Subject: Self-driving floor cleaner for shops and offices

We supply cleaning machines to supermarkets, offices and halls. Our customers can't find night staff, so we want a self-driving sweeper-scrubber that takes up litter, scrubs, and leaves the floor dry in one pass. We plan on 2,000 a year.

It must pass a 700 mm gap with everything that sticks out, and be at most 750 mm long and 850 mm high. Dry, it must stay under 65 kg, so that two people can load it into a van. We need 18 litres of clean water, a scrubbed strip at least 300 mm wide at 0.5 m/s, and three hours' work on a charge. It must climb 1 in 12 ramps with its tanks full.

Floors are tile, stone and vinyl, wet with mild detergent. It works near people and stairs, so it has to meet IEC 63327. Staff must be able to push it away after an emergency stop, rinse the dirty tank by hand, and take out brushes and squeegee without tools.

Our water station already exists. It fills through a plain 16 mm nose, 262 mm above the floor and 80 mm left of the centre line. It charges at 29.2 V and 5 A through two level strips, 102 mm long, at heights of 337 and 373 mm. Dirty water must fall from a downward spout on the centre line, 215 mm up. All are on the robot's back.

The works cost should stay below €3,500. We assemble cleaning machines on one line. Tools must pay for themselves within 10,000 machines, there is no money for press dies for metal parts, and we have no hands for trimming or fitting.

# The design

**What the numbers ask for**

The robot is rated at 50 kg dry. My count of the pieces comes nearer 56 kg, so I size for that plus 18 kg of water: 74 kg, or 726 N. The load cases are this weight on three wheels, a 1 in 12 ramp, thresholds taken at three times the static load, and the suction fan's 15 kPa on the dirty tank.

**One pass in 677 mm of length**

The order from front to back is side brush and caster, scrub deck, drive wheels, squeegee. The tyres then run on wet floor, and the squeegee wipes their tracks. They span 496 mm, so the blades are 536 mm long.

A disc brush is the usual alternative. For the 300 mm minimum it needs 300 mm of length, where a deck with two 80 mm rollers takes 216 mm, and the robot would grow to 761 mm. Two small discs would fit, but they don't pick up litter. Counter-rotating rollers throw it into a tray behind them. Mine are 368 mm long.

**Water above water**

Side by side, each tank would be about 200 mm wide, and a hand could hardly rinse it. I stack them. The dirty tank is on top, with an oval opening of 292 x 176 mm under the lid, and it hangs by a ledge in the top frame. The clean tank stands on a shelf below it.

My choice of 750 mm height and the frame's width limit the clean tank. Inside it measures 386 x 308 x 140 mm, or 16.6 litres, less about 1 litre each for a valve bay and for the valley under the upper tank's sloping floor. That leaves about 14.5 litres, short of the 18.

**Driving without room for a gearbox**

The battery is the heaviest single item at 9 kg, so it sits low between the wheels. It is 330 mm wide and the wheel brackets stand 376 mm apart, which leaves 23 mm a side. A gearmotor inboard would push the battery upward, so I use 170 mm hub motors with built-in brakes.

On the ramp, 74 x 9.81 x (1/12 + 0.02) is 75 N, or 3.2 N m a wheel. With the squeegee and stopped rollers dragging on the floor (99 N at 0.5 friction) it is 5.3 N m. The motors give 6.5 N m, and 13 at peak.

With about 250 N on the caster, each drive wheel carries 240 N. It acts 33 mm outside the middle of its 6 mm steel bracket, so 7.9 N m on 41 x 6 mm beside the axle hole makes 32 MPa. A threshold makes it 97 MPa, against the steel's 235. A 4 mm bracket would reach 210. A side force on the tyre, at 0.5 friction, adds 3 x 120 N x 85 mm, or 124 MPa: 221 in all, too near yield, so the bracket must be wider there. At 6 mm the bracket is also thick enough to tap M6 directly. The battery tray's ears end 2 mm short of it, so that the tray can pass. Three times the caster's load is 750 N, or 76 kg, so the caster is rated at 100 kg, where 50 would fall short. Both need a threshold test.

**Tools that follow the floor**

Deck and squeegee each hang from a 300 N screw actuator by a pin in a slot. In work the actuator runs out, the pin goes slack, and the tool rests on the floor. A rigid link would press too hard on a bump and lose contact in a dip.

- The deck rides on parallel links 91 mm long and weighs about 60 N. Its rollers need 60 N x 0.5 x 0.04 m / 2 = 0.6 N m each. A 75 W motor at 3,000 rpm gives 0.24 N m, and a 4:1 belt makes 0.95 of it.
- The side brush needs about 0.4 N m, with 10 N on its tufts, a friction of 0.5 and a radius of 75 mm. Its gearmotor is rated at 0.6.
- The squeegee's weight and two springs press with 39 N, 210 mm from its hinge. The actuator pulls at 163 mm and needs about 50 N, rising to about 60 as the springs stretch. The squeegee also swings 10° each way, to follow in turns.

**Two metals for the frame**

The chassis plate is 4 mm steel, because it takes the wheels and is thick enough to tap M4 directly. Above it the frame is 3 mm aluminium: an upright weighs 0.7 kg, against 2.0 in steel. With press dies ruled out, every sheet is laser-cut, and bent where it needs to be. Bends have an inside radius equal to the thickness, and clinch nuts serve where a sheet is thinner than its screw needs.

**Covers, tanks and the tooling budget**

Thermoformed covers have cheap tools, but each needs trimming and bonded-in fixings, and the line has no hands for that. Over 10,000 machines injection moulds should pay. Walls are mostly 3 mm, bosses and tabs have 0.6° of draft, and the tabs' slots are open, so they need no slides.

The tanks are the other way round. Rotomoulding needs only a simple shell tool, so it wins over blow moulding. It asks for 5 mm walls and generous radii. With the float shut, the fan stresses the dirty tank's wall to 14 MPa; at 4 mm it would be 22, near HDPE's yield, so 5 mm must be the minimum. The deck hood is an extrusion with its screw ports and water channel in the section. The curved squeegee body can't be extruded, so it is gravity die-cast.

**Power, stopping and seeing**

I estimate 320 W in work: fan 150, brushes 80 with the rollers at half speed, wheels 25, the rest 65. Three hours take 960 of the battery's 1,024 Wh.

The stop button has two contacts. One drops the contactor that feeds all drives, the other removes the wheel driver's torque, and the brakes fall in. A separate switch releases them for pushing. Six drop sensors, a sprung bumper, a lidar, cameras and ultrasonic sensors look after people and stairs.

Motors, drivers, computer, sensors, actuators, fan, pump, valves and battery are all bought.

**Hoses and cables that move**

A 32 mm hose rises from the squeegee's neck to the upper tank. The feed tube loops through a grommet ahead of the deck, to take up its 30 mm of lift. The lid's three cables hang in loops under the hinge.

**Assembly and service**

1. Caster, side drive, uprights, wheels, battery, deck and squeegee lift go on the chassis plate.
2. The shelf with its actuators follows, then the bulkhead with fan and electronics.
3. The clean tank, top frame and finished dirty tank go in from above.
4. The covers and the squeegee follow, then rim and lid, and the side brush is pushed on last.

The rollers come out to the left, behind a hatch, after two star knobs. The squeegee comes off by two more. The litter tray slides out, and the side brush pulls off its magnet. The battery leaves downward in its tray, which is a workshop job.

**Check against the brief**

- Gap of 700 mm: met, 624 mm over the guard rollers, and 674 if the squeegee's full swing to both sides is counted.
- Length and height: met, 677 mm, or 688 with the squeegee swung, and 750 mm, or 795 with the taller clean tank and up to 850 with a taller dirty one too.
- Mass under 65 kg: met at the rated 50 kg and at my count of 56; to be weighed.
- 18 litres of water: missed, about 14.5 to the brim. The frame is sized for 18 kg. At the pump's full 0.5 l/min a fill lasts under half an hour, so long jobs need visits to the station. The clean tank must grow 45 mm taller: at 0.11 litres a millimetre that makes about 19.5, in a robot 795 mm high. The uprights, the bulkhead, the upper covers and the cables' ways have to be worked out anew for it.
- Strip and speed: met on the level, 368 mm and 0.5 m/s with the limit set below. Down ramps it is missed, at 0.4 m/s: the drop sensors must look further ahead, or the buyer agree, who is still to be asked.
- Litter, scrubbing and a dry floor in one pass: to be tested on all three floors with the detergent.
- Three hours: not shown yet. The estimate leaves 6%, half of it kept for pushing, with the rollers at half speed, so a full run is to be tested. Aged to 80% of its capacity, the battery lasts 2.6 hours, so it must grow to about 50 Ah.
- Ramp: met for torque; grip on wet ramps to be tested.
- Station: met for the places of nose, strips and spout. The opening under the spout is 21 mm long, and lies under the whole of its 16 mm bore; one of 15 mm would leave the front 4 mm of the bore over the floor of its box. Clean draining is to be tested. A full charge at 5 A takes eight hours, or ten with 50 Ah.
- Pushing after a stop: met while the battery has charge and the main switch is on, since the brakes need both to open. The release switch springs back, so that nobody leaves the brakes open on a ramp: one hand holds it while the other pushes, with 99 x 0.5 + 726 x 0.02 = 64 N on the level, as the tools stay down. The robot ends its work with 3% of its charge left. These 30 Wh feed the brakes' 8 W and the 65 W of the rest for 25 minutes.
- Rinsing by hand: met, a hand passes the 292 x 176 mm opening and reaches the floor about 230 mm below.
- Brushes and squeegee without tools: met, but changing the blades takes a key.
- IEC 63327: to be tested. The front sensors see an edge an estimated 128 mm before the caster. At 0.6 m/s the robot would need 116 to stop, which is thin. The wheel driver holds it to 0.5 m/s, for 25 mm in its 50 ms delay and 60 of braking, 85 in all. A 1 in 12 ramp takes 0.8 m/s² from the 2.1 of braking, so down ramps the limit is 0.4 m/s, for 83 mm. A tilt sensor on the controller board reports the ramp. The bumper gives only 2 mm of those 85, so its force on a leg must be worked out, and its travel with it.
- Works cost and the tools' payback: not costed. Laser-cut sheet, rotomoulded tanks and bought drives serve them; the 26 different injection mouldings are the main risk, and need quotes before release.
- No press dies: met.
- No trimming or fitting: not shown. The tanks' openings are cut and their elbows welded on after moulding; the moulder has yet to agree to do both.

Two more weak spots remain. The dirty tank holds an estimated 12.5 litres to its full switch, less than the clean one, and 7 litres less once that has grown, so the robot must go and drain before a fill is used up. The dirty tank must grow too: the height limit leaves 55 mm, or about 6 litres, which makes about 18.5. Several board plugs still fit each other's sockets, so they must be keyed before release. Those of the stop button and bumper are keyed already, and fit nowhere else.

**Open points**

The model that follows doesn't have the taller tanks, the larger battery, the wider wheel brackets or all the keyed plugs yet. They hold up its release.

design.py (build123d, millimetres) builds the pieces and their assembly, and ends with product, the parts list, where each made piece names the folder of its shop programs. Its other words: bodies: what moves as one, the first standing still; joins: how the copies of a body hold; joints: a tree, each at 0 in the pose drawn; stops: copies that meet at the end of a range; loops: pins that close a linkage; couples: gears, screws, belts and cables; followers: pushed along until they touch; rolls: how it runs on the floor; springs: their two ends; cables: drawn only; order: each copy with the way it comes from, and how far; show: about six seconds of the product at work; along: threaded on before the wire is fixed; carries: the load of its use; yearly: how many are made in a year; spec: the ratings, loads, sizes and flows of such a product; drives: what moves each axis; tools: tool points with their payload. Part 1 of 5:

FILE: design.py
"""Self-driving floor sweeper-scrubber. It drives toward -y; its left is +x."""

import math
from collections import namedtuple
from functools import cache

from build123d import *


Plan = namedtuple("Plan", "half front rear r_front r_rear")
Coil = namedtuple("Coil", "wire outer turns free fitted")
SIDES = (1, -1)  # left, right
UP, DOWN, LEFT, RIGHT, BACK, FRONT = Vector(0, 0, 1), Vector(0, 0, -1), Vector(1, 0, 0), Vector(-1, 0, 0), Vector(0, 1, 0), Vector(0, -1, 0)
FAR = 900  # beyond the robot, for cuts that run right through

# ---- Skin
WALL, SEAM, DRAFT = 3, 0.5, 0.6
END_R, SIDE_R = 1600, 6000  # crown of nose and back, and of the flanks
SILL_Z, WAIST_Z, SLOT_Z0, SLOT_Z1, RIM_Z, EAVES_Z, TOP_Z = 36, 178, 223, 260, 682, 695, 728
BASE = Plan(275, -328, 288, 146, 90)  # bumper and skirt at the waist
FOOT = Plan(275, -328, 288, 153, 90)  # blue shell at the waist
HEAD = Plan(256, -280, 254, 145, 92)  # blue shell, carried on to the rim
RIM = Plan(253, -277, 252, 132, 88)
WELL = Plan(205, -182, 214, 66, 66)
LID = Plan(203, -176, 212, 64, 64)
BELT = Plan(275.3, -328, 305, 146, 96)  # the skirt's rubbing belt
BELT_Z, FLARE, CHAMFER_IN, LEDGE = 152, 1.6, 7, 10
BEVEL_IN, BLACK_IN, BAND_TOP_Z = 7, 8, 686
EDGE_Z = (483, 488, 513, 546, 574, 594, 606, 611, 613, 636)  # top of the blue: nine places round the front corner, then the back
CREASE_Z = (440, 443, 462, 505, 539, 563, 577, 582, 584, 607)  # foot of its bevel
FRONT_SEAM_Y, REAR_SEAM_Y, SLOT_END_Y = (-173, -152), (182, 152), -109  # seams at the waist and at the rim
NOSE_XY, NOSE_R, NOSE_ANGLES = (-216, -289), 45, (186, 279)  # the square corner over the side brush
HATCH_Y0, HATCH_Y1, HATCH_Z, HATCH_R, HATCH_GAP = -191, 62, 121, 8, 1.2
HATCH_AXIS, HATCH_LUG_Z, HATCH_LUG_T, HATCH_OPEN = (257, -170), (84, 106), 3.6, 92.5
MAGNET_AT = (264, 35, 104)
SKIRT_HEM = ((95, 33), (128, 37), (157, 54), (180, 81), (212, 109), (245, 127))
SKIRT_POCKET_X, SKIRT_POCKET_W, SKIRT_PAD_Y = 94, 62, 281
SLOT_WALL = ((30, -236), (44, -262), (290, -99))
SLOT_EYE = (222, -144, 243)
RECESS_Y, RECESS_Z, RECESS_HALF = -323, 191, (66, 87)
CAMERA_TILT, CAMERA_WINDOW, CAMERA_EAR = 55, (66, 15), (46, 6, -24)
CAMERA_PANELS, PANEL_RISE = {False: ((60, -14), (73, 14)), True: ((68, -12), (46, 13))}, 1.6  # round the low and the high window: half width and place of its lower and upper edge
BROW = ((-305, 48, 46), (-294, 56, 49), (-284, 70, 54), (-276, 94, 61), (-268, 128, 72))  # y, half width below, half width above
BROW_LIP_Z, BROW_RISE, BROW_WALL = (652.5, 655.5), 0.77, 4
LENS_D, FRONT_LENS_Z, REAR_LENS_Z, LENS_EAR = 21, 504, 543, 22
FRONT_SONAR, REAR_SONAR = (128, 652, 60, 35), (155, 542, 54, 24)  # x, z, width, height
SENSOR_DEPTH, SONAR_EAR, SONAR_REBATE = 17, 7, 2.5
GRILLES = ((1, -198, 529), (-1, -213, 396))  # side, y, z
GRILLE_COLUMNS, GRILLE_PITCH, GRILLE_SLOT = 11, (4.3, 21), (2, 18)
RANGE_Y, RANGE_Z, RANGE_WINDOW, RANGE_PAD_X = (-142, 143), 660, (10, 26), 240
SWITCH_Y, NAIL_NOTCH = (20, 60), (14, 3.5)  # main switch and brake release under the left cover
SERVICE_Y, SERVICE_Z, SERVICE_SIZE, SERVICE_FLOOR_X = 40, 668, (95, 24), 238
TAIL_Z, TAIL_HALF, TAIL_T, LIGHT_SCREW_X, LIGHT_Y = (650, 674), 226, 1.5, 110, 228
PAD_Y, PAD_Z, PAD_SIZE, CONTACT_Z, CONTACT_SIZE, CONTACT_STUD_X = 287, 355, (156, 74), (337, 373), (102, 8, 1.5), 38
M3_WASHER, M3_NUT, LUG_T = 0.5, 2.4, 0.8
SPOUT_BOX_Y, SPOUT_BOX_Z, SPOUT_BOX_W = 322, (205, 290), 54
NIPPLE_AT, NIPPLE_THREAD, NIPPLE_RING = (80, 273, 262), 16, (48, 9)  # the ring's diameter, and how far it stands behind the nipple's seat
SCOOP_Z, SCOOP_HALF, SCOOP_Y, BEACON_Y, BEACON_SIZE = 700, (54, 96), 228, 237.5, (66, 18)
BEACON_HOLE = (60.4, 12.4)  # under the dock sensor's flange

# ---- Fastenings of the covers
BOSS_D, PILOT_D, TAB_W, TAB_LAP, EAR_T = 7.5, 2.8, 16, 12, 2.5
M3_FREE, M4_FREE, M4_COARSE, M5_FREE, M6_FREE, TAPPING_FREE = 3.4, 4.5, 4.8, 5.5, 6.6, 4
CLINCH_HOLE = {4: 5.4, 5: 6.4, 6: 8.7}  # for self-clinching nuts, wherever a sheet is thinner than its screw
CHASSIS_Z, CHASSIS_T = 181, 4
CHASSIS_TOP = CHASSIS_Z + CHASSIS_T
FRAME_TOP, FRAME_T = 593, 3
SIDE_FOOT_SCREWS, REAR_FOOT_SCREWS = ((255, -85), (255, -5), (255, 165)), ((90, 265), (170, 259))
SKIRT_SCREWS = ((254, -45), (247, 214), (130, 262))
SKIRT_HOLE, SCREW_FLANGE = 5.5, (9.4, 0.8)  # wide holes take up the moulding's shrinkage; an ISO 7380-2 M4 flange covers each
BUMPER_SCREWS, BUMPER_BOSS_D = ((148, -290), (222, -215), (243, -150)), 11
BUMPER_TRAVEL, SLEEVE_D, SLEEVE_L, SLEEVE_PLAY = 2, 6.2, CHASSIS_T + 0.4, 0.3  # the bumper slides back on sleeves in slots of the chassis
BUMPER_SEAT_Y, BUMPER_SPRING_X, BUMP_SWITCH_X, PLUNGER_Z, PLUNGER_STROKE = -318, 120, 88, 193, 3.5  # the ribs inside it, for its springs and its switches
BUMPER_SPRING = Coil(0.9, 9.6, 7, 28, 20)  # 10 N each at rest, 12.5 N at the stop
HOOD_POST, HOOD_EARS, HOOD_EAR_Z = (120, -185), ((110, -297), (195, -278)), 278
REAR_TOP_SCREWS, FRONT_TOP_SCREW = ((150, 225),), (237, -134)
PANEL_HOOKS, HOOK_T, HOOK_LAP, FRAME_HALF = (2.15, 2.5, 2.85), 1.8, 8, 246  # a side panel's top hooks behind its band, so it comes off by its foot screws
VISOR_SCREWS = ((75, -254), (182, -232))
BAND_SCREWS, REAR_BAND_SCREWS, BAND_TAB_Z = ((235, -90), (235, 112)), ((140, 231),), 676
PILLARS, PILLAR_H = ((150, -146), (80, 199)), 90

# ---- Well and lid
FLOOR_Z, HINGE_PAD_Z, PORT_PAD_Z, LID_Z, LID_WALL, PANEL_T = 686, 697, 692, 709, 2.5, 3
OVAL_HALF, OVAL_Y, COLLAR_R, MOUTH_R, COLLAR_SCREW_R = 58, 48, 128, 100, 117
BASKET_LEDGE_Z, BASKET_X, BASKET_Z, KNOB_X, KNOB_TOP = 675, 60, 600, 114, 660
LAND, LID_BEADS, BEAD_H = (12, 1.5), ((158, 270), (182, 120)), 1.5  # the land before the collar: width, height; the beads under the lid: y, length
PORT_XY, PORT_TUBE_D, PORT_TUBE_WALL, PORT_CAP_D, VENT_D = (168, 152), 28, 2, 42, 2
PORT_HOLE, PORT_TOP = 32, PORT_PAD_Z + 1.5  # a grommet seals each tube in the well
WELL_DRAIN_XY, WELL_OUTLET_XY, WELL_HOSE_D, SPIGOT_L = (-112, 196), (-112, 244), 12, 20  # spills run to the floor ahead of the squeegee
CABLE_HOLE, CABLE_LIP, STOP_RING = 34, (38, 3), (32, 36)  # the lip round the hinge's cable hole; the ring that carries the stop button
COVER_RIB, COVER_RIB_PITCH = (2.2, 12), (29, 50)
LID_AXIS, LID_OPEN, LID_SWEEP = (-176, 721), 75, 7  # the well's front wall leans out, clear of the open lid's panel
HINGE_BASE_SCREWS, HINGE_LEAF_SCREWS = ((50, -165), (50, -140)), ((26, -150), (26, -128))
STRUT_X, STRUT_FOOT_Y, STRUT_HEAD_Y, STRUT_RISE, STRUT_SCREW = 189, -122, 25, 11, (169, 8)
STRUT_RIB = (1.4, 3, 16)  # thickness, offset from its boss, depth under the well
STOP_Y, STOP_HOLE, STOP_TOP_Z, STOP_TRAVEL = -148, 22.3, 750, 4
HANDLE_Y, HANDLE_SIZE = 163, (106, 46)
DISPLAY_Y, DISPLAY_SIZE, DISPLAY_SCREWS, DISPLAY_Z = 15, (262, 170), ((140, -50), (140, 80)), 719
LID_SWITCH_XY, LID_SWITCH_STEM, SPOUT_SCREWS = (-138, -160), 6, ((16, 296, 275), (-16, 296, 275))
LID_MAGNET_XY = (LID_SWITCH_XY[0] + 10, LID_SWITCH_XY[1])  # over one end of the reed, where its field runs along the blades

# ---- Frame
SHEET_T, THIN_T, CHASSIS_IN, PIN_D, PIN_HOLE = 3, 2, 8, 8, 8.1
UPRIGHT_X, UPRIGHT_Y, UPRIGHT_HALF, FLANGE_X, FLANGE_SCREW_X = 203, 25, 160, 230, 219
FOOT_BOLT_Y, FRAME_SCREW_Y, SHELF_SCREW_Y, SHELF_SCREW_Z = (70, 140), (-135, 0, 135), (-85, 0, 85), 303  # from the upright's middle
BULKHEAD_Y, BULKHEAD_SCREW_Y, BULKHEAD_SCREW_Z = -136, -117, (225, 400, 560)
SHELF_TOP, SHELF_Y, SHELF_LIP = 320, (-104, 256), 27
FRAME_OUTLINE = ((95, -265), (168, -243), (195, -243), (222, -205), (226, -145), (FRAME_HALF, -145), (FRAME_HALF, 150), (215, 205), (165, 236))
GROMMETS, GROMMET_HOLE = ((187, 47), (-187, 47), (95, -212)), 22  # hub motor leads; the water feed, whose loop of 220 takes up the deck's stroke
BATTERY_SIZE, BATTERY_Y, BATTERY_Z, TERMINAL = (330, 151, 175), 137, 112, (120, 85)
BMS_SOCKET = (-40, 85)
TRAY_FLANGE_X, TRAY_SCREW, TRAY_GAP, STRAP_FOOT_X, STRAP_SCREW_X = 186, (180, 57), 84, 196, 186  # the gap between its ears passes the axle nuts
BATTERY_PAD, PAD_SQUEEZE = (300, 25, 6), 2

# ---- Running gear
AXLE_Y, WHEEL_D, WHEEL_X, WHEEL_W = 130, 170, 200, 48
AXLE_D, AXLE_FLATS, WHEEL_BRACKET_X, WHEEL_BRACKET_T = 14, 11, 188, 6
CASTER_Y, CASTER_D, CASTER_W, CASTER_TRAIL, CASTER_H, CASTER_BOLT = -234, 75, 30, 25, 100, 27
CHEEK_X, CASTER_SCREWS = 45, ((62, -262), (62, -212), (62, -162))
SIDE_BRUSH_XY, SIDE_BRUSH_R, SIDE_BRUSH_TUFTS, SIDE_MOTOR_Z, SIDE_MOTOR_PCD = (-190, -250), 80, 30, 78, 31
SIDE_BRACKET_SCREWS, STRIKER_SCREW = ((-144, -263), (-144, -237)), (248, 10)

# ---- Brush deck
DECK_HALF, DECK_Y, DECK_FRONT_TOP, DECK_TOP, END_PLATE_T, END_PLATE_TOP = 192, (-166, 50), 87, 98, 6, 108
ROLLER_Y, ROLLER_D, ROLLER_X, DRIVE_FLATS = (-120, -36), 80, (-182, 186), 18
SHAFT_TIP_X, ROLLER_FLOAT = -148, 3  # a roller may grow or walk this far along its hexagon
ROLLER_Z = ROLLER_D / 2
PORTS, PORT_BORE = ((-145, 78.5), (-106, 91), (26, 100)), 4.2  # screw ports, all out of the litter's way
CHANNEL_Y, CHANNEL_Z, CHANNEL_BORE, JET_X, FEED_X = -158, 78.5, 5, range(-150, 151, 60), 122
# The front lip lets in 18 mm; the throat over the rear roller is 15 mm, and the bristles give the rest
HOOD_PROFILE = ((-166, 18), (-166, 87), (-118, 87), (-110, 98), (20, 98), (21, 105), (31, 105), (32, 98), (45, 98), (45, 12), (4, 12), (4, 20), (6.5, 20), (6.5, 14.5), (42.5, 14.5), (42.5, 63), (37, 63), (37, 65.5), (42.5, 65.5),
                (42.5, 95), (-94, 95), (-102, 84), (-140, 84), (-140, 78), (-144.5, 73.5), (-163, 73.5), (-163, 18))
BELT_PITCH, PULLEY_TEETH, BELT_CENTRES, BELT_X, BELT_W = 3, (12, 48), 80.7, -202, 9  # HTD 255-3M
MOTOR_Z, HOUSING_PCD, BELT_TAKE_UP = ROLLER_Z + BELT_CENTRES, 42, 2
MOTOR_SIZE, MOTOR_L, MOTOR_HOLES, MOTOR_SHAFT_D, MOTOR_FLAT = 42, 100, 31, 5, 2  # NEMA 17
COVER_Y, COVER_Z, COVER_DEPTH, COVER_SCREWS = (-155, -1), (11, 143.5), 28, ((-78, 60), (-78, 110))
LINK_Y, LINK_Z, LINK_DROP, DECK_LIFT = (-165, -75), (132, 163), 15, 30
LINK_LENGTH = math.hypot(LINK_Y[1] - LINK_Y[0], LINK_DROP)
LINK_HALF = CHEEK_X - 1.5  # a bush's flange and its play lie between link and cheek
DECK_SCREWS = ((28, -62), (28, -32))
ACTUATOR_XY, EYE_Z, ACTUATOR_Z, ACTUATOR_SCREW = ((0, -35), (-30, 235)), (134, 106), 301, 19  # deck, squeegee
SLOT_W, FLOAT, OVERTRAVEL = 8.3, 20, (10, 6)  # each hangs on its actuator by a slot; run out to its end, the actuator leaves it on the floor
ACTUATOR_L, ROD_GUIDE, ROD_COLLAR = 124, 10, 8
DEBRIS_Y, DEBRIS_W, DEBRIS_Z, POST_THREAD = 24.5, 34, (14.5, 62.5), 10  # the tray draws out ahead of the tyre at any height of the deck
DEBRIS_NOSE = (270, DEBRIS_Y + 7, 10)  # on the tray's handle, behind the hatch's ribs: its tip's x and y, its width
BEARING = (12, 28, 8)  # 6001, sealed on both sides
HOUSING_PROFILE = ((14, 0.5), (14.5, 0), (25.5, 0), (26, 0.5), (26, 6), (17, 6), (17, 22.5), (16.5, 23), (12.5, 23), (12, 22.5), (12, 16), (14, 16))
SHAFT_PROFILE = ((0, 0), (8.5, 0), (10.5, 2), (10.5, 20), (7.5, 20), (7.5, 27), (7.1, 28), (5.8, 28), (5.8, 29.1), (6.003, 29.1), (6.003, 72.5), (5.5, 73), (0, 73))  # 12 k5
SHAFT_SPOT = (68, 4.2, 1.5)  # takes the pulley's set screw: place, diameter, depth
STUB_PROFILE = ((0, 0), (8.5, 0), (8.5, 6), (5.8, 6), (5.8, 7.1), (5.99, 7.1), (5.99, 13.5), (5.5, 14), (0, 14))
POST_PROFILE = ((0, 0), (6, 0), (6, 71), (4, 71), (4, 97), (3.5, 97), (3.5, 98.1), (4, 98.1), (4, 100.5), (3.5, 101), (0, 101))

# ---- Squeegee
SQUEEGEE_Y, SQUEEGEE_R, SQUEEGEE_HALF, SQUEEGEE_BEAM, SQUEEGEE_WALL = 282, 2300, 270, 42, 5
SQUEEGEE_Z = (16, 26, 30)  # foot of the rib that carries the blades; underside and top of the beam
SQUEEGEE_W, BLADE_R, BLADE_HALF, RIB_HALF = 32, {-1: 2284, 1: 790}, 268, 254  # the rear blade is bowed until it meets the front one at the tips
SQUEEGEE_ANGLE = math.degrees(math.asin(SQUEEGEE_HALF / SQUEEGEE_R))
BLADE_T, STRAP_T, BLADE_SCREW_Z, BLADE_SCREWS = 2.5, 1.5, 21, {-1: 6, 1: 8}
NOTCHES, NOTCH = 9, (6, 7)  # let the water in under the front blade
NECK_D, NECK_TOP, HAND_SCREW_X, TONGUE_Z = (33.6, 32.2), 76, 45, 41  # the neck is a taper for the cuff of a 32 mm hose
GUARD_R, GUARD_Z, GUARD_TAIL, GUARD_TURN, GUARD_SCREW, GUARD_ROLLER_D = 36, (38.5, 86), 70, 15, 52, 84
GUARD_BEVEL, GUARD_BLEND = 22, 5  # a guard's flanks slope, so that it passes under the skirt's hem when lifted and swung
LIFT_AXIS, LIFT_WEB_Z, SQUEEGEE_LIFT, HANGER_SCREWS = (72, 75), 45.6, 24, ((25, 70), (25, 90))
SWING_Y, GUIDE_Y, SWING = 100, 200, 10
# Two springs pull from under the lift axis: they add 25 N to the 14 N of the squeegee's weight, and centre it with 17 N m a radian
SQUEEGEE_SPRING, SPRING_FOOT, SPRING_EAR_X, HOOK_HOLE = Coil(2, 15, 26, 80, 106), (60, 100, 36), 76, 4.5
TAIL_WHEEL_Y, TAIL_WHEEL_D, TAIL_SCREW_X = 323, 30, 15
STROKES = (OVERTRAVEL[0] + DECK_LIFT, OVERTRAVEL[1] + SQUEEGEE_LIFT)  # each actuator runs from one limit switch to the other
BLADE_BEND = 2.5  # the blades lean over until the tail wheel lands

# ---- Tanks and plumbing
TANK_WALL, TANK_EDGE, TANK_ROOT, INSERT_D = 5, 8, 3, 6
TANK_GASKET, COVER_GASKET = (MOUTH_R + 12, MOUTH_R - 0.6, 5), (MOUTH_R + 3.6, MOUTH_R - 2.6, 3)  # outer and inner radius, thickness; the first also grips the collar
SOLUTION_HALF, SOLUTION_Y, SOLUTION_TOP, VALVE_BAY = 198, (-128, 190), 470, (32, 92)  # the bay in its back: half width, front
FOOT_D, FOOT_H, FOOT_HOLE = 44, 10, 50  # two hollow feet locate it in the shelf; the left one is its sump
RECOVERY_HALF, RECOVERY_Y, RECOVERY_R, RECOVERY_TOP, TANK_SHOULDER = 204, (-132, 188), (50, 165), 679.5, 178
TANK_LEDGE, LEDGE_PLAY, TANK_GAP = 17, 3.5, 6  # the recovery tank hangs in the top frame by a ledge, clear of the solution tank
SUMP_Y, SUMP_Z, SUMP_R, FLOOR_FALL = 120, 456, 24, 9  # its floor is a cone that falls to the drain
INLET_Z, INLET_ANGLE, FLOAT_XY, FLOAT_Z, FLOAT_PIPE = 645, 25, (-115, 45), 652, 155
OUTLET_XY, FILL_XZ, LEVEL_XZ = (135, -32), (150, 375), ((-100, 341), (-25, 614), (-145, 448))  # switches: clean water low, dirty water full (before the float shuts), clean water full
NIPPLE_PROFILE = ((3, -24), (4, -24), (4.5, -22), (4.5, -14), (7, -14), (8, -13), (8, -2.5), (6.8, -2.5), (6.8, 0), (12, 0), (12, 4), (8, 4), (8, 20), (6, 23), (3, 23))
FAN_INLET_Z, FAN_OUTLET, FAN_ELBOW_REACH, SPOUT_INLET = 445, (-215, -213, 396), 62, (0, 286, 228)
MUFFLER_D, DUCT_SIZE, DUCT_WALL, DUCT_PRESS = 44, (56, 72), 2.5, 0.5  # a soft duct leads the wet exhaust to the right grille
BARB_D, BARB_L = 6, 14  # for 6 x 8 tube
FAN_XY, FAN_Z, FAN_MOUNT_R, ISOLATOR_H, FAN_SCREWS = (-125, -200), 350, 58, 15, ((-45, 312), (45, 312), (-45, 332), (45, 332))
LIDAR_Y, LIDAR_D, LIDAR_SEAT_Z, LIDAR_EARS, LIDAR_CAP = -276, 50, 271, (33, 18), (43, 13)

# ---- Electrics: where each is screwed on, and its size
MODULE_EAR, MODULE_FOOT, BOARD_T, BOARD_MARGIN, STANDOFF_H = 6, 3, 1.6, 5, 10
# Each drop sensor looks 82 mm outward. The front two see an edge 128 mm before the caster reaches it; at the wheel driver's limit of 0.5 m/s the robot stops in 85,
# with 50 ms of delay on a wet floor. The rear two see it 76 mm before the wheels do; it backs at 0.2 m/s, and stops in 20
REAR_DROP_XY, REAR_DROP_TURN = (140, 228), 15  # turned forward, they look between the tyre and the squeegee at the end of its swing
DROP_PLACES, DROP_LEAN = (((200, -182), LEFT), ((88, -255), FRONT), ((-88, -255), FRONT), ((-200, -182), RIGHT),
                          *(((side * REAR_DROP_XY[0], REAR_DROP_XY[1]), (LEFT * side).rotate(Axis.Z, -side * REAR_DROP_TURN)) for side in SIDES[::-1])), 27
MODULES = {"Computer": (Plane((104, BULKHEAD_Y, 365), LEFT, FRONT), (146, 110, 42)),
           "Brush driver": (Plane((-18, BULKHEAD_Y, 345), UP, FRONT), (110, 56, 30)),
           "Speaker": (Plane((176, BULKHEAD_Y, 528), UP, FRONT), (60, 36, 85)),
           "Wheel driver": (Plane((-127, 3, CHASSIS_TOP), LEFT, UP), (110, 56, 32)),
           "Contactor": (Plane((-12, 24, CHASSIS_TOP), LEFT, UP), (40, 40, 50)),
           "Fuse holder": (Plane((182, 2, CHASSIS_TOP), BACK, UP), (36, 22, 24)),
           "Pump": (Plane((FEED_X, 8, CHASSIS_TOP), LEFT, UP), (52, 92, 55)),
           "Water valve": (Plane((FEED_X, -98, CHASSIS_TOP), LEFT, UP), (26, 34, 54)),
           "Water filter": (Plane((222, -81, CHASSIS_Z), BACK, DOWN), (32, 36, 76)),  # behind the left hatch
           **{f"Bump switch-{k}": (Plane((side * BUMP_SWITCH_X, -305, CHASSIS_TOP), LEFT, UP), (20, 16, 14)) for k, side in enumerate(SIDES, 1)},
           **{f"Drop sensor-{k}": (Plane((*place, CHASSIS_Z), way, DOWN), (20, 18, 24)) for k, (place, way) in enumerate(DROP_PLACES, 1)}}
BOARDS = {"Controller board": (Plane((35, BULKHEAD_Y + SHEET_T - STANDOFF_H, 505), LEFT, FRONT), (160, 100)),
          "Power board": (Plane((-132, -78, CHASSIS_Z + STANDOFF_H), LEFT, UP), (120, 80))}
BOARD_HOLE, BOARD_R, BOARD_POSTS = 3.2, 3, {"Controller board": (0, 31), "Power board": (7, 35)}  # a pair of posts between the corners
ON_BULKHEAD = ("Computer", "Brush driver", "Speaker")
SOCKET_H, PUMP_Y, PORT_RISE, VALVE_PORT, FILTER_PORT = 5, -20, 29, 11 + BARB_L, (8, 13)
MODULE_SOCKETS = {"Computer": ("camera", "supply", "lidar", "low depth", "controller", "high depth", "display", "rear camera", "service", "speaker"),
                  "Brush driver": ("front motor", "rear motor", "supply", "CAN out", "CAN in"), "Wheel driver": ("right motor", "supply", "CAN in", "CAN out", "enable", "left motor"),
                  "Contactor": ("poles", "coil"), "Fuse holder": ("out", "in"), "Speaker": ("in",)}
BOARD_SOCKETS = {"Power board": {"charge": (41, 29), "battery": (19, 29), "contactor": (-5, 29), "wheels": (-42, -27), "brushes": (-24, -27), "fan": (-7, -27), "controller": (18, -32), "computer": (36, -32), "main switch": (52, -19)},
                 "Controller board": {"fan": (-65, -42), "supply": (-51, -42), "side brush": (-36, -42), "CAN": (-24, -42), "deck lift": (-12, -42), "squeegee lift": (0, -42), "contactor": (12, -42), "pump": (24, -42),
                                      "water valve": (36, -42), "drain valve": (48, -42), "lower sensors": (62, -42), "lid switch": (-64, 42), "solution low": (-54, 42), "solution full": (-44, 42), "recovery full": (-34, 42),
                                      "first stop": (-22, 42), "second stop": (-10, 42), "light": (4, 42), "upper sensors": (24, 42), "brake release": (41, 42), "computer": (56, 42),
                                      "wheel enable": (40, 10), "left bumper": (66, 10), "right bumper": (54, 10)}}


# ---------------------------------------------------------------- Features that many pieces use

def both(points):
    """The points and their mirror images in x."""
    return [(side * p[0], *p[1:]) for p in points for side in SIDES]


def facing(at, way):
    """A plane at a point, with its normal along way and its x as near to the robot's left as it can be."""
    way = Vector(way).normalized()
    return Plane(at, x_dir=BACK if abs(way.X) > 0.999 else LEFT - way * way.X, z_dir=way)


def slab(x0, x1, y0, y1, z0, z1):
    return Solid.make_box(abs(x1 - x0), abs(y1 - y0), abs(z1 - z0), Plane((min(x0, x1), min(y0, y1), min(z0, z1))))


def peg(at, way, d, length, end_d=None):
    """A cylinder from a point along way, or a cone if end_d is given."""
    if end_d is None:
        return Solid.make_cylinder(d / 2, length, facing(at, way))
    return Solid.make_cone(d / 2, end_d / 2, length, facing(at, way))


def drafted(length, angle=DRAFT):
    return length * math.tan(math.radians(angle))


def drill(points, way, d, depth):
    add([peg(p, way, d, depth) for p in points], mode=Mode.SUBTRACT)


def pad(at, way, width, height, radius, length, angle=DRAFT):
    """A rounded rectangle at a point, drawn out along way and growing by its draft."""
    with BuildPart(mode=Mode.PRIVATE) as part:
        for run in (0, length):
            grow = drafted(run, angle)
            with BuildSketch(facing(at, way).offset(run)):
                if 2 * radius >= height:
                    SlotOverall(width + 2 * grow, height + 2 * grow)
                else:
                    RectangleRounded(width + 2 * grow, height + 2 * grow, radius + grow)
        loft(ruled=True)
    return part.part.solid()


def screw_bosses(tips, way, skin, d=BOSS_D, pilot=PILOT_D):
    """Cored bosses from their tips along way to the wall; skin is the piece's form at half its wall."""
    reach = 45
    for tip in tips:
        boss = peg(tip, way, d, reach, d + 2 * drafted(reach)).intersect(skin).solids().sort_by_distance(tip)[0]
        depth = (peg(tip, way, 0.5, reach) & boss).volume / (math.pi * 0.25**2) - 1
        add(boss)
        add(peg(tip, way, pilot + 0.1, depth, pilot + 0.1 - 2 * drafted(depth)), mode=Mode.SUBTRACT)


def slotted_tabs(screws, z, way, skin, width=TAB_W, slot=M4_FREE, reach=45):
    """Tabs that run from their screws along way to the wall. Their slots open away from it, so they need no slide."""
    for x, y in screws:
        tip = Vector(x, y, z + WALL / 2) - way * 7
        add(pad(tip, way, width, WALL - 2 * drafted(7 + TAB_LAP), 0.5, reach).intersect(skin))
        add([peg((x, y, z - 1), UP, slot, WALL + 2), pad(tip + way * 7, -way, slot, WALL + 2, 0.2, 8, 2)], mode=Mode.SUBTRACT)


# ---------------------------------------------------------------- The body's form

def arcs(plan):
    """Nose, front corner, flank, rear corner and back of the left half: (centre, radius, first angle, last angle)."""
    nose, flank, back = Vector(0, plan.front + END_R), Vector(plan.half - SIDE_R, 0), Vector(0, plan.rear - END_R)
    corners = []
    for end, way, r in ((nose, -1, plan.r_front), (back, 1, plan.r_rear)):
        x = plan.half - r
        for _ in range(8):
            y = end.Y + way * math.sqrt((END_R - r) ** 2 - x**2)
            x = flank.X + math.sqrt((SIDE_R - r) ** 2 - y**2)
        corners.append(Vector(x, y))
    fore, aft = corners
    turns = [-math.pi / 2, *(math.atan2(v.Y, v.X) for v in (fore - nose, fore - flank, aft - flank, aft - back)), math.pi / 2]
    circles = ((nose, END_R), (fore, plan.r_front), (flank, SIDE_R), (aft, plan.r_rear), (back, END_R))
    return [(*circle, *turns[k:k + 2]) for k, circle in enumerate(circles)]


def spot(plan, station, inset, z):
    """A point of a plan. Stations count its arcs from the middle of the nose: 0 to 5 on the left, 0 to -5 on the right."""
    k = min(int(abs(station)), 4)
    centre, r, first, last = arcs(plan)[k]
    turn = first + (last - first) * (abs(station) - k)
    return Vector(math.copysign(1, station) * (centre.X + (r - inset) * math.cos(turn)), centre.Y + (r - inset) * math.sin(turn), z)


def stations(first, last, count):
    return [s - 10 if s > 5 else s for s in (first + (last - first) * k / (count - 1) for k in range(count))]


SPANS = ((-1, 1), (1, 2), (2, 3), (3, 4), (4, 6), (-4, -3), (-3, -2), (-2, -1))


def outline(plan, inset, z):
    return Wire([Edge.make_three_point_arc(*(spot(plan, s, inset, z) for s in stations(*span, 3))) for span in SPANS])


def base_outline(inset, z):
    """The bumper's outline: the front right corner is squared off over the side brush."""
    def nose(angle):
        return Vector(*NOSE_XY, z) + Vector(NOSE_R - inset, 0).rotate(Axis.Z, angle)
    flank = [spot(BASE, s, inset, z) for s in (-2, -1.95, -1.9)]
    corner = [nose(NOSE_ANGLES[0]), nose(sum(NOSE_ANGLES) / 2), nose(NOSE_ANGLES[1])]
    rest = [Edge.make_three_point_arc(*(spot(BASE, s, inset, z) for s in stations(*span, 3))) for span in SPANS[:-1]]
    return Wire([*rest, Edge.make_three_point_arc(*flank), Edge.make_line(flank[2], corner[0]), Edge.make_three_point_arc(*corner), Edge.make_line(corner[2], spot(BASE, -1, inset, z))])


def ruled(*wires):
    return Solid.make_loft(wires, ruled=True)


def plan_at(z):
    return Plan(*(a + (b - a) * (z - WAIST_Z) / (RIM_Z - WAIST_Z) for a, b in zip(FOOT, HEAD)))


def taper(inset, z0, z1):
    return ruled(outline(plan_at(z0), inset, z0), outline(plan_at(z1), inset, z1))


def skin_y(x, z, inset, way):
    """Where the nose (way -1) or the back (way 1) lies at x and z."""
    plan = plan_at(z)
    return (plan.rear if way > 0 else plan.front) - way * (END_R - math.sqrt((END_R - inset) ** 2 - x**2))


def seam_y(ends, z):
    return ends[0] + (ends[1] - ends[0]) * (z - WAIST_Z) / (RIM_Z - WAIST_Z)


def ring(heights, inset, lift=0):
    """Eight curves round the body, level or at the heights of EDGE_Z or CREASE_Z."""
    def point(station):
        s = abs(station)
        z = heights
        if isinstance(heights, tuple):
            run = min(max(8 * (s - 1), 0), 8) + min(max(s - 2, 0), 1)
            k = min(int(run), 8)
            z = heights[k] + (heights[k + 1] - heights[k]) * (run - k)
        return spot(plan_at(z + lift), station, inset, z + lift)
    curves = []
    for first, last in SPANS:
        step = (last - first) * 1e-4
        near = stations(first + step, last - step, 2)
        points = [point(s) for s in stations(first, last, 9)]
        ways = [(point(near[0]) - points[0]) / 8e-4, (points[-1] - point(near[1])) / 8e-4]
        ways = [Vector(w.X, w.Y, 0) if abs(s) == 1 else w for w, s in zip(ways, (first, last))]
        curves.append(Edge.make_spline(points, ways, parameters=list(range(9)), scale=False))
    return curves


def skinned(rings, hollow):
    """The solid between rings: a wall if the last joins the first again, else a block with a flat bottom and top."""
    pairs = zip(rings, [*rings[1:], rings[0]] if hollow else rings[1:])
    faces = [Face.make_surface_from_curves(a, b) for lower, upper in pairs for a, b in zip(lower, upper)]
    return Solid(Shell(faces if hollow else [*faces, Face(Wire(rings[0])), Face(Wire(rings[-1]))])).fix()


@cache
def blue_form(inset):
    return skinned([ring(WAIST_Z - 60, inset), ring(CREASE_Z, inset), ring(EDGE_Z, inset + BEVEL_IN), ring(TOP_Z, inset + BEVEL_IN)], False)


@cache
def blue_wall():
    outer = [ring(WAIST_Z - 5, 0), ring(CREASE_Z, 0), ring(EDGE_Z, BEVEL_IN)]
    return skinned([*outer, ring(EDGE_Z, BEVEL_IN + WALL), ring(CREASE_Z, WALL), ring(WAIST_Z - 5, WALL)], True)


@cache
def black_form(inset):
    return taper(BLACK_IN + inset, CREASE_Z[0] - 20, TOP_Z)


@cache
def black_wall():
    return skinned([ring(EDGE_Z, BLACK_IN, SEAM), ring(BAND_TOP_Z, BLACK_IN), ring(BAND_TOP_Z, BLACK_IN + WALL), ring(EDGE_Z, BLACK_IN + WALL, SEAM)], True)


def across(profile, x0=-FAR, x1=FAR):
    """A side view of (y, z) corners, drawn across the robot."""
    return Solid.extrude(Face(Wire.make_polygon([(x0, y, z) for y, z in profile])), LEFT * (x1 - x0))


def seam(ends, gap, z0, z1):
    return [(seam_y(ends, z) + gap / 2, z) for z in (z0, z1)]


def ahead_of_seam(z0):
    return across([(-FAR, z0), *seam(FRONT_SEAM_Y, -SEAM, z0, TOP_Z), (-FAR, TOP_Z)])


def behind_seam(z0):
    return across([(FAR, z0), *seam(REAR_SEAM_Y, SEAM, z0, TOP_Z), (FAR, TOP_Z)])


def camera_plane(brow):
    """At the middle of a depth camera's window; z runs along its screws, toward the wall."""
    fall = math.tan(math.radians(90 - CAMERA_TILT))
    if brow:
        return Plane((0, BROW[0][0] + 16, BROW_LIP_Z[0] - 16 * fall), x_dir=LEFT, z_dir=FRONT)
    return Plane((0, RECESS_Y + 14 * fall, RECESS_Z + 14), x_dir=LEFT, z_dir=UP)


def camera_screws(brow):
    return [camera_plane(brow).from_local_coords(p) for p in both([CAMERA_EAR])]


def camera_window(brow):
    with BuildPart(mode=Mode.PRIVATE) as part:
        for z, grow in ((-8, 0), (3, 0.4)):
            with BuildSketch(Plane((0, 0, z)).rotated((CAMERA_TILT, 0, 0))):
                SlotOverall(CAMERA_WINDOW[0] + grow, CAMERA_WINDOW[1] + grow)
        loft(ruled=True)
    return part.part.moved(camera_plane(brow).location)


def camera_panel(brow):
    face = Plane.XY.rotated((CAMERA_TILT, 0, 0))
    corners = [*CAMERA_PANELS[brow], *((-x, y) for x, y in CAMERA_PANELS[brow][::-1])]
    with BuildPart(mode=Mode.PRIVATE) as part:
        with BuildSketch(Plane((0, 0, PANEL_RISE), face.x_dir, face.z_dir)) as panel:
            Polygon(*corners, align=None)
            fillet(panel.vertices(), 3)
        extrude(amount=PANEL_RISE + 1, dir=DOWN)
    return part.part.moved(camera_plane(brow).location)


def sonar_at(size, side, way):
    return Vector(side * size[0], skin_y(size[0], size[1], BLACK_IN if way < 0 else 0, way), size[1])


def sonar_screws(size, way):
    return [sonar_at(size, side, way) + Vector(0, -way * SENSOR_DEPTH, k * (size[3] / 2 + SONAR_EAR)) for side in SIDES for k in SIDES]


def lens_at(way):
    z = FRONT_LENS_Z if way < 0 else REAR_LENS_Z
    return Vector(0, skin_y(0, z, BLACK_IN if way < 0 else 0, way), z)


def lens_screws(way):
    return [lens_at(way) + Vector(side * LENS_EAR, -way * SENSOR_DEPTH, 0) for side in SIDES]


def sensor_seats(size, way, skin):
    """Openings and bosses for two ultrasonic sensors and a round camera."""
    out = BACK * way
    add([pad(sonar_at(size, side, way) - out * 13, out, size[2], size[3], size[3] / 2, 24) for side in SIDES], mode=Mode.SUBTRACT)
    add(peg(lens_at(way) - out * 6, out, LENS_D + 1, 12, LENS_D + 1.4), mode=Mode.SUBTRACT)
    screw_bosses([*sonar_screws(size, way), *lens_screws(way)], out, skin)


def oval(r, z):
    with BuildSketch(Plane((0, OVAL_Y, z)), mode=Mode.PRIVATE) as sketch:
        SlotCenterToCenter(2 * OVAL_HALF, 2 * r)
    return sketch.sketch.face().outer_wire()


def oval_block(r0, z0, r1, z1):
    return ruled(oval(r0, z0), oval(r1, z1))


COLLAR_SCREWS = both([(OVAL_HALF, OVAL_Y - COLLAR_SCREW_R), (OVAL_HALF, OVAL_Y + COLLAR_SCREW_R), (OVAL_HALF + COLLAR_SCREW_R, OVAL_Y)])


def strut_screws(y):
    return both([(STRUT_SCREW[0], y + k * STRUT_SCREW[1]) for k in SIDES])


def lifted(points, z):
    return [(x, y, z) for x, y in points]


def folded(path, t, plane, first, last):
    """Sheet whose middle runs along path in the plane, bent to an inside radius of t, from first to last along the plane's normal."""
    points = [Vector(*p) for p in path]
    ways = [(b - a).normalized() for a, b in zip(points, points[1:])]
    normals = [Vector(-w.Y, w.X) for w in ways]
    shifts = [normals[0], *((a + b) / (1 + a.dot(b)) for a, b in zip(normals, normals[1:])), normals[-1]]
    sides = {k: [p + s * (k * t / 2) for p, s in zip(points, shifts)] for k in SIDES}
    face = Face(Wire.make_polygon([*sides[1], *sides[-1][::-1]]))
    for n, (a, b) in enumerate(zip(ways, ways[1:]), 1):
        inner = 1 if a.cross(b).Z > 0 else -1
        for k, radius in ((inner, t), (-inner, 2 * t)):
            face = face.fillet_2d(radius, [face.vertices().sort_by_distance(sides[k][n])[0]])
    return Solid.extrude(plane.offset(first).location * face, plane.z_dir * (last - first))


def channel(path, t, y0, y1):
    """Folded sheet with its path in x and z."""
    return folded(path, t, Plane.XZ, -y1, -y0)


def hat(flange, half, z_flange, z_floor):
    return [(-flange, z_flange), (-half, z_flange), (-half, z_floor), (half, z_floor), (half, z_flange), (flange, z_flange)]


def trough(half, z_tips, z_floor):
    return hat(0, half, z_tips, z_floor)[1:-1]


def window(at, way, width, height, radius=8):
    add(pad(Vector(at) - Vector(way) * 5, way, width, height, radius, 10, 0), mode=Mode.SUBTRACT)


def spindle(profile):
    """Turns an outline of (radius, z) corners about z."""
    with BuildSketch(Plane.XZ, mode=Mode.PRIVATE) as sketch:
        Polygon(*profile, align=None)
    revolve(Plane.XZ * sketch.sketch_local, axis=Axis.Z)


def hexagon(at, way, flats, length):
    corners = [Vector(flats / math.sqrt(3), 0).rotate(Axis.Z, 60 * k) for k in range(6)]
    return Solid.extrude(facing(at, way).location * Face(Wire.make_polygon(corners)), Vector(way) * length)


def circle_of(count, r, first=0, centre=(0, 0)):
    return [(centre[0] + r * math.cos(math.radians(first + 360 * k / count)), centre[1] + r * math.sin(math.radians(first + 360 * k / count))) for k in range(count)]


def corners_of(dx, dy, centre=(0, 0)):
    return [(centre[0] + i * dx, centre[1] + j * dy) for i in SIDES for j in SIDES]


def at_x(x, points):
    return [(x, y, z) for y, z in points]


def module_screws(name):
    plane, size = MODULES[name]
    return [plane.from_local_coords((k * (size[0] / 2 + MODULE_EAR), 0, 0)) for k in SIDES]


def board_holes(name):
    (width, depth), (x, y) = BOARDS[name][1], BOARD_POSTS[name]
    return [*corners_of(width / 2 - BOARD_MARGIN, depth / 2 - BOARD_MARGIN), (x, y), (x, -y)]


def board_screws(name):
    return [BOARDS[name][0].from_local_coords((x, y, 0)) for x, y in board_holes(name)]


def on_arc(angle, out, z):
    """A point of the squeegee's beam: so many degrees from its middle, so far behind its centre line."""
    return Vector(0, SQUEEGEE_Y - SQUEEGEE_R, z) + Vector(0, SQUEEGEE_R + out).rotate(Axis.Z, -angle)


def blade_angle(way):
    """Half the arc of the front (way -1) or rear (way 1) blade."""
    return math.degrees(math.asin(BLADE_HALF / BLADE_R[way]))


def blade_centre(way, z=0):
    return Vector(0, SQUEEGEE_Y + way * SQUEEGEE_W / 2 - BLADE_R[way], z)


def on_blade(way, angle, out, z):
    """A point so many degrees along the front or rear face of the squeegee's rib, and so far off it."""
    return blade_centre(way, z) + Vector(0, BLADE_R[way] + way * out).rotate(Axis.Z, -angle)


def spaced(way, count):
    """The angles of so many places, evenly along a blade."""
    return [blade_angle(way) * ((2 * k + 1) / count - 1) for k in range(count)]


# ---------------------------------------------------------------- Lower covers

def slot_line(behind):
    """The left half of the wall that closes the lidar's slot, moved back by so much."""
    (x0, y0), (x1, y1), (x2, y2) = SLOT_WALL
    return [(x0 + 0.6 * behind, y0 + behind), (x1 + 0.15 * behind, y1 + 1.35 * behind), (x2, y2 + 1.2 * behind)]


def ahead_of_slot_wall(behind, z):
    left = slot_line(behind)
    with BuildSketch(Plane.XY.offset(z), mode=Mode.PRIVATE) as sketch:
        Polygon(*[(-x, y) for x, y in left[::-1]], *left, (left[2][0], -FAR / 2), (-left[2][0], -FAR / 2), align=None)
        fillet([v for v in sketch.vertices() if abs(abs(v.X) - left[0][0]) < 0.01], 8 + behind)
        fillet([v for v in sketch.vertices() if abs(abs(v.X) - left[1][0]) < 0.01], 9 - behind)
    return sketch.sketch.face().outer_wire()


def hatch_opening(gap, hinge_gap=None):
    y0, y1, top = HATCH_Y0 + (hinge_gap or gap), HATCH_Y1 - gap, HATCH_Z - gap
    with BuildPart(mode=Mode.PRIVATE) as part:
        with BuildSketch(Plane.YZ.offset(BASE.half - 20)) as side:
            Polygon((y0 - drafted(top), 0), (y1 + drafted(top), 0), (y1, top), (y0, top), align=None)
            fillet(side.vertices().group_by(Axis.Y)[-1], HATCH_R - gap)
        extrude(amount=30)
    return part.part


def bumper_recess(inset):
    low, high = RECESS_HALF
    rise, lean = SLOT_Z0 - RECESS_Z, math.tan(math.radians(90 - CAMERA_TILT))
    spread = (high - low) / rise
    def level(z):
        half, back = low + spread * (z - RECESS_Z) + inset * math.hypot(1, spread), RECESS_Y + lean * (z - RECESS_Z) + inset * math.hypot(1, lean)
        return Wire.make_polygon([(-half, RECESS_Y - 20, z), (half, RECESS_Y - 20, z), (half, back, z), (-half, back, z)])
    return ruled(level(RECESS_Z - inset), level(SLOT_Z0 + 5))


@cache
def bumper_form(inset):
    low = SILL_Z - 30 * bool(inset)
    flare = FLARE * (WAIST_Z - low) / (WAIST_Z - SILL_Z)
    return ruled(base_outline(inset - flare, low), base_outline(inset, WAIST_Z), base_outline(inset + CHAMFER_IN - inset / 7, SLOT_Z0 - inset)).cut(bumper_recess(inset))

def make_bumper():
    with BuildPart() as part:
        add(bumper_form(0))
        add(bumper_form(WALL), mode=Mode.SUBTRACT)
        end = SLOT_END_Y - SEAM - BUMPER_TRAVEL  # this seam is wider by the bumper's travel
        add(across([(end + drafted(SLOT_Z0 - HATCH_Z), HATCH_Z - 1), (end, SLOT_Z0 + 1), (FAR, SLOT_Z0 + 1), (FAR, 0), (SLOT_END_Y, 0)]), mode=Mode.SUBTRACT)
        inside = slab(-FAR, FAR, -FAR, FAR, SLOT_Z0 - 2 * WALL, SLOT_Z0 + 1) & bumper_form(WALL + 3).moved(Pos(Z=WALL + 5))
        add(inside.cut(Solid.extrude(Face(ahead_of_slot_wall(WALL + 2, WAIST_Z)), UP * 60), slab(-FAR, FAR, -FAR, SLOT_WALL[1][1], 0, FAR)), mode=Mode.SUBTRACT)
        add(camera_panel(False))
        add([hatch_opening(0), hatch_opening(0).mirror(Plane.YZ), camera_window(False)], mode=Mode.SUBTRACT)
        screw_bosses(lifted(both(BUMPER_SCREWS), CHASSIS_TOP), UP, bumper_form(WALL / 2), BUMPER_BOSS_D, PILOT_D + 0.5)
        feet = [*((BUMPER_SPRING_X + offset, CHASSIS_Z - 4) for offset in (-10, -3, 3, 10)), (BUMP_SWITCH_X, PLUNGER_Z - 4)]  # ribs for the springs, the stops and the switches
        ahead = across([(-FAR, 0), *((BUMPER_SEAT_Y + drafted(z - PLUNGER_Z), z) for z in (0, SLOT_Z0)), (-FAR, SLOT_Z0)])
        ribs = [pad((x, BUMPER_SEAT_Y - 4, z), UP, 2.2, 10, 0.3, 24) & ahead for x, z in both(feet)]
        add([rib & bumper_form(WALL / 2) for rib in ribs])
        screw_bosses(camera_screws(False), UP, bumper_form(WALL / 2))
    return part.part


def make_bumper_spring():
    wire, outer, _, _, length = BUMPER_SPRING
    with BuildPart() as part:
        spindle([(outer / 2 - wire, 0), (outer / 2, 0), (outer / 2, length), (outer / 2 - wire, length)])
    return part.part


def skirt_pockets(inset):
    return [pad((side * SKIRT_POCKET_X, BELT.rear + 4, BELT_Z + 2 - inset), UP, SKIRT_POCKET_W + 2 * inset, 32 + 2 * inset, 6 + inset, 30, 8) for side in SIDES]


@cache
def skirt_form(inset):
    low = SILL_Z - 30 + 5 * (not inset)
    flare = FLARE * (BELT_Z - low) / (WAIST_Z - SILL_Z)
    top = WAIST_Z - SEAM - inset
    return ruled(outline(BELT, inset - flare, low), outline(BELT, inset, BELT_Z - inset / 3), outline(BASE._replace(rear=BASE.rear + inset / 2), inset, top)).cut(*skirt_pockets(inset))


def under_hem(more):
    """All that lies below the skirt's hem or before its front edge."""
    with BuildPart(mode=Mode.PRIVATE) as part:
        with BuildSketch(Plane.YZ):
            with BuildLine():
                hem = Spline((HATCH_Y1, SILL_Z), *SKIRT_HEM, tangents=((1, -0.1), (1, 0.2)))
                Polyline(hem @ 1, (FAR, SKIRT_HEM[-1][1]), (FAR, -10), (-FAR, -10), (-FAR, SLOT_Z0), (SLOT_END_Y, SLOT_Z0), (SLOT_END_Y + drafted(SLOT_Z0 - SILL_Z), SILL_Z), hem @ 0)
            make_face()
        extrude(amount=FAR, both=True)
    return part.part.moved(Pos(Z=more))


def make_skirt():
    top = WAIST_Z - SEAM
    with BuildPart() as part:
        add(skirt_form(0))
        add(skirt_form(WALL), mode=Mode.SUBTRACT)
        add(ruled(outline(BASE, 10, top - WALL - 1), outline(BASE, 10, top + 1)), mode=Mode.SUBTRACT)
        ears = [peg((x, y, CHASSIS_Z), DOWN, 32, 4.5, 33) for x, y in both(SKIRT_SCREWS)]
        add([ear & ruled(outline(BASE, WALL + 1, BELT_Z), outline(BASE, WALL + 1.5, CHASSIS_TOP)) for ear in ears])
        drill(lifted(both(SKIRT_SCREWS), CHASSIS_Z), DOWN, SKIRT_HOLE, 6)
        add(peg((0, SKIRT_PAD_Y, CHASSIS_Z), DOWN, 5, WALL + 1, 5.2))  # takes the sprue and bears on the chassis
        add(under_hem(0), mode=Mode.SUBTRACT)
        add([hatch_opening(0), hatch_opening(0).mirror(Plane.YZ)], mode=Mode.SUBTRACT)
    return part.part


@cache
def hatch_form(inset):
    return ruled(outline(BASE, inset - FLARE - drafted(20), SILL_Z - 20), outline(BASE, inset, WAIST_Z))


def make_left_hatch():
    x, y = HATCH_AXIS
    with BuildPart() as part:
        add(hatch_form(0))
        add(hatch_form(WALL), mode=Mode.SUBTRACT)
        add(hatch_opening(HATCH_GAP, 2 * HATCH_GAP + 0.4) & slab(0, FAR, -FAR, FAR, SILL_Z, FAR), mode=Mode.INTERSECT)
        ribs = [pad((268, -65, z), LEFT, 170, 1.4, 0.3, 10) for z in (50, 78, 106)] + [pad((268.5, at, 78), LEFT, 1.4, 56, 0.3, 10) for at in (-140, -90, -40, 10)]
        lugs = [pad((x - 8, y, z + HATCH_LUG_T / 2), LEFT, 16, HATCH_LUG_T - 0.3, 0.5, 30) for z in HATCH_LUG_Z]
        add([feature & hatch_form(WALL / 2) for feature in (*ribs, *lugs, peg(MAGNET_AT, LEFT, 14, 15, 14.4))])
        add([peg(MAGNET_AT, LEFT, 10.1, 3), peg(MAGNET_AT, LEFT, 8, 8.5, 7.8), peg((x, y, HATCH_LUG_Z[0] - 1), UP, PIN_D + 0.3, 30)], mode=Mode.SUBTRACT)
    return part.part


def make_right_hatch():
    return mirror(make_left_hatch(), Plane.YZ)


def hood_posts(inset):
    top = SLOT_Z1 + 2 + bool(inset)
    return [peg((x, y, CHASSIS_TOP + inset), UP, 19 - 2 * inset, top - CHASSIS_TOP - inset, 22 - 2 * inset) for x, y in both([HOOD_POST])]


def make_lidar_hood():
    z0, z1 = SLOT_Z1 - 1, SLOT_Z1 + 2
    low = SLOT_Z0 + SEAM
    with BuildPart() as part:
        add(ruled(ahead_of_slot_wall(WALL, z1), ahead_of_slot_wall(WALL - 0.4, low)))
        add(ruled(ahead_of_slot_wall(-0.3, z0), ahead_of_slot_wall(0.2, low - 1)), mode=Mode.SUBTRACT)
        with BuildSketch(Plane.XY.offset(z0)):
            with Locations(*both([(HOOD_POST[0], HOOD_POST[1] - 12)])):
                RectangleRounded(36, 60, 12)
        extrude(amount=z1 - z0)
        add(ruled(outline(plan_at(z1), WALL + 0.7, low - 1), outline(plan_at(z1), WALL + 0.2, z1 + 1)), mode=Mode.INTERSECT)
        add(hood_posts(0))
        add(hood_posts(2.5), mode=Mode.SUBTRACT)
        add([peg((x, y, CHASSIS_TOP + 1), UP, BOSS_D + 0.3, 11, BOSS_D) for x, y in both([HOOD_POST])])
        drill(lifted(both([HOOD_POST]), CHASSIS_TOP), UP, PILOT_D, 13)
        for x, y in both(HOOD_EARS):
            add(pad((x, y + EAR_T / 2, HOOD_EAR_Z + 7), DOWN, TAB_W, EAR_T - 2 * drafted(7), 0.5, HOOD_EAR_Z + 8 - z1))
            add([peg((x, y - 1, HOOD_EAR_Z), BACK, TAPPING_FREE, 5), pad((x, y + 1, HOOD_EAR_Z), UP, TAPPING_FREE, 6, 0.2, 8, 2)], mode=Mode.SUBTRACT)
        add([peg((x, y, z1 - 1), UP, BOSS_D + 0.3, LIDAR_SEAT_Z - z1 + 1, BOSS_D) for x, y in corners_of(*LIDAR_EARS, (0, LIDAR_Y))])
        drill(lifted(corners_of(*LIDAR_EARS, (0, LIDAR_Y)), LIDAR_SEAT_Z), DOWN, PILOT_D, LIDAR_SEAT_Z - z1 + 0.5)
        drill([(0, LIDAR_Y, z0)], UP, LIDAR_D + 2, WALL)
        drill([SLOT_EYE], BACK, 12, 12)
        drill([SLOT_EYE], FRONT, 12, 8)
    return part.part


# ---------------------------------------------------------------- Blue shell

def make_front_shell():
    skin = blue_form(WALL / 2)
    with BuildPart() as part:
        add(blue_wall())
        add(ahead_of_seam(SLOT_Z1), mode=Mode.INTERSECT)
        screw_bosses(lifted(both(HOOD_EARS), HOOD_EAR_Z), FRONT, skin)
        slotted_tabs(both([FRONT_TOP_SCREW]), FRAME_TOP, FRONT, skin, width=11, reach=95)
        for side, y, z in GRILLES:
            with BuildSketch(Plane.YZ.offset(side * 215)):
                for column in range(GRILLE_COLUMNS):
                    with Locations((y + (column - GRILLE_COLUMNS // 2) * GRILLE_PITCH[0], z)), GridLocations(0, GRILLE_PITCH[1], 1, 2 + column % 2):
                        Rectangle(*GRILLE_SLOT)
            extrude(amount=side * 60, mode=Mode.SUBTRACT)
    return part.part


def hook_places():
    """On the top edge of the left panel, at the inside of its band."""
    heights = [EDGE_Z[-2] + (EDGE_Z[-1] - EDGE_Z[-2]) * (station - 2) for station in PANEL_HOOKS]
    return [spot(plan_at(z), station, BLACK_IN + WALL, z) for station, z in zip(PANEL_HOOKS, heights)]


def panel_hook(at, skin):
    """A rib that bears on the top frame's edge, and rises behind the band."""
    low, high = FRAME_TOP - FRAME_T - 5, at.Z + HOOK_LAP
    rib = pad((at.X - 8, at.Y, (low + high) / 2), LEFT, HOOK_T, high - low, 0.3, 25)
    hook = (rib & skin & slab(0, FAR, -FAR, FAR, 0, at.Z + 0.2)).fuse(rib & black_form(WALL + 0.3))
    return hook.cut(pad((FRAME_HALF + 0.2, at.Y, at.Z - HOOK_LAP - 40), RIGHT, 6, 80, 0.3, 15))


def make_left_panel():
    skin = blue_form(WALL / 2)
    with BuildPart() as part:
        add(blue_wall())
        with BuildSketch(Plane.YZ) as side:
            Polygon((SLOT_END_Y + 2, WAIST_Z), *seam(REAR_SEAM_Y, -SEAM, WAIST_Z, TOP_Z), *seam(FRONT_SEAM_Y, SEAM, TOP_Z, SLOT_Z1), (SLOT_END_Y + SEAM, SLOT_Z1), align=None)
            fillet(side.vertices().sort_by_distance((SLOT_END_Y, SLOT_Z1))[0], 5)
        extrude(amount=FAR, mode=Mode.INTERSECT)
        slotted_tabs(SIDE_FOOT_SCREWS, WAIST_Z, LEFT, skin)
        add([panel_hook(at, skin) for at in hook_places()])
    return part.part


def make_right_panel():
    return mirror(make_left_panel(), Plane.YZ)


def rear_lumps(inset):
    """The pad of the charging contacts, and the box over the drain spout."""
    z0, z1 = SPOUT_BOX_Z
    return [pad((0, PAD_Y - inset, PAD_Z), FRONT, PAD_SIZE[0] - 2 * inset, PAD_SIZE[1] - 2 * inset, 9 - inset, 25, 25),
            pad((0, SPOUT_BOX_Y - inset, (z0 + z1) / 2), FRONT, SPOUT_BOX_W - 2 * inset, z1 - z0 - 2 * inset, 7 - inset, 55, 3)]


def nipple_dimple(inset):
    x, y, z = NIPPLE_AT
    return peg((x, y - inset, z), BACK, 32 + inset, 14 + inset, 46 + 2 * inset)


def spout_notch():
    return pad((0, SPOUT_BOX_Y - 24, SPOUT_BOX_Z[0]), BACK, 30, 14, 2, 21, 1)


def make_rear_shell():
    skin = blue_form(WALL / 2)
    with BuildPart() as part:
        add(blue_wall())
        add(behind_seam(WAIST_Z), mode=Mode.INTERSECT)
        ring_d, rise = NIPPLE_RING
        collar = peg(Vector(NIPPLE_AT) + BACK * rise, FRONT, ring_d, rise, ring_d + rise)
        add([*(lump.cut(skin) for lump in (*rear_lumps(0), collar)), nipple_dimple(WALL) & skin])
        add([*rear_lumps(WALL), nipple_dimple(0), spout_notch()], mode=Mode.SUBTRACT)
        drill([NIPPLE_AT], FRONT, NIPPLE_THREAD + 0.5, WALL + 1)
        drill([(side * CONTACT_STUD_X, PAD_Y, z) for side in SIDES for z in CONTACT_Z], FRONT, M3_FREE, WALL + 1)
        sensor_seats(REAR_SONAR, 1, skin)
        screw_bosses(SPOUT_SCREWS, BACK, rear_lumps(WALL / 2)[1])
        slotted_tabs(both(REAR_FOOT_SCREWS), WAIST_Z, BACK, skin)
        slotted_tabs(both(REAR_TOP_SCREWS), FRAME_TOP, BACK, skin)
    return part.part


# ---------------------------------------------------------------- Visor and bands

@cache
def brow(back):
    """The hood over the upper depth camera, moved back by so much."""
    sections = []
    for y, below, above in BROW:
        run = y - BROW[0][0]
        z0, z1 = BROW_LIP_Z[0] - run * math.tan(math.radians(90 - CAMERA_TILT)), BROW_LIP_Z[1] + run * BROW_RISE
        wing = [(above - 8, z1), (above + 4, z1), (above + (below - above) / 4, z0 + (z1 - z0) / 3), (below, z0)]
        left, right = ([Vector(side * x, y + back, z) for x, z in wing] for side in SIDES)
        sections.append(Wire([Edge.make_bezier(*left), Edge.make_line(left[3], right[3]), Edge.make_bezier(*right[::-1]), Edge.make_line(right[0], left[0])]))
    return Solid.make_loft(sections)


@cache
def visor_form(inset):
    return black_form(inset).fuse(brow(BROW_WALL * inset / WALL))


def make_visor():
    with BuildPart() as part:
        add(black_wall())
        add(ahead_of_seam(SLOT_Z1), mode=Mode.INTERSECT)
        add([brow(0).cut(black_form(WALL / 2)), camera_panel(True)])
        add([brow(BROW_WALL), camera_window(True)], mode=Mode.SUBTRACT)
        sensor_seats(FRONT_SONAR, -1, black_form(WALL / 2))
        screw_bosses(camera_screws(True), FRONT, visor_form(WALL / 2))
        slotted_tabs(both(VISOR_SCREWS), FRAME_TOP, FRONT, black_form(WALL / 2), width=14, reach=60)
    return part.part


def service_pocket(inset):
    width, height = SERVICE_SIZE
    return pad((SERVICE_FLOOR_X - inset, SERVICE_Y, SERVICE_Z), LEFT, width + 2 * inset, height + 2 * inset, 3 + inset, 20)
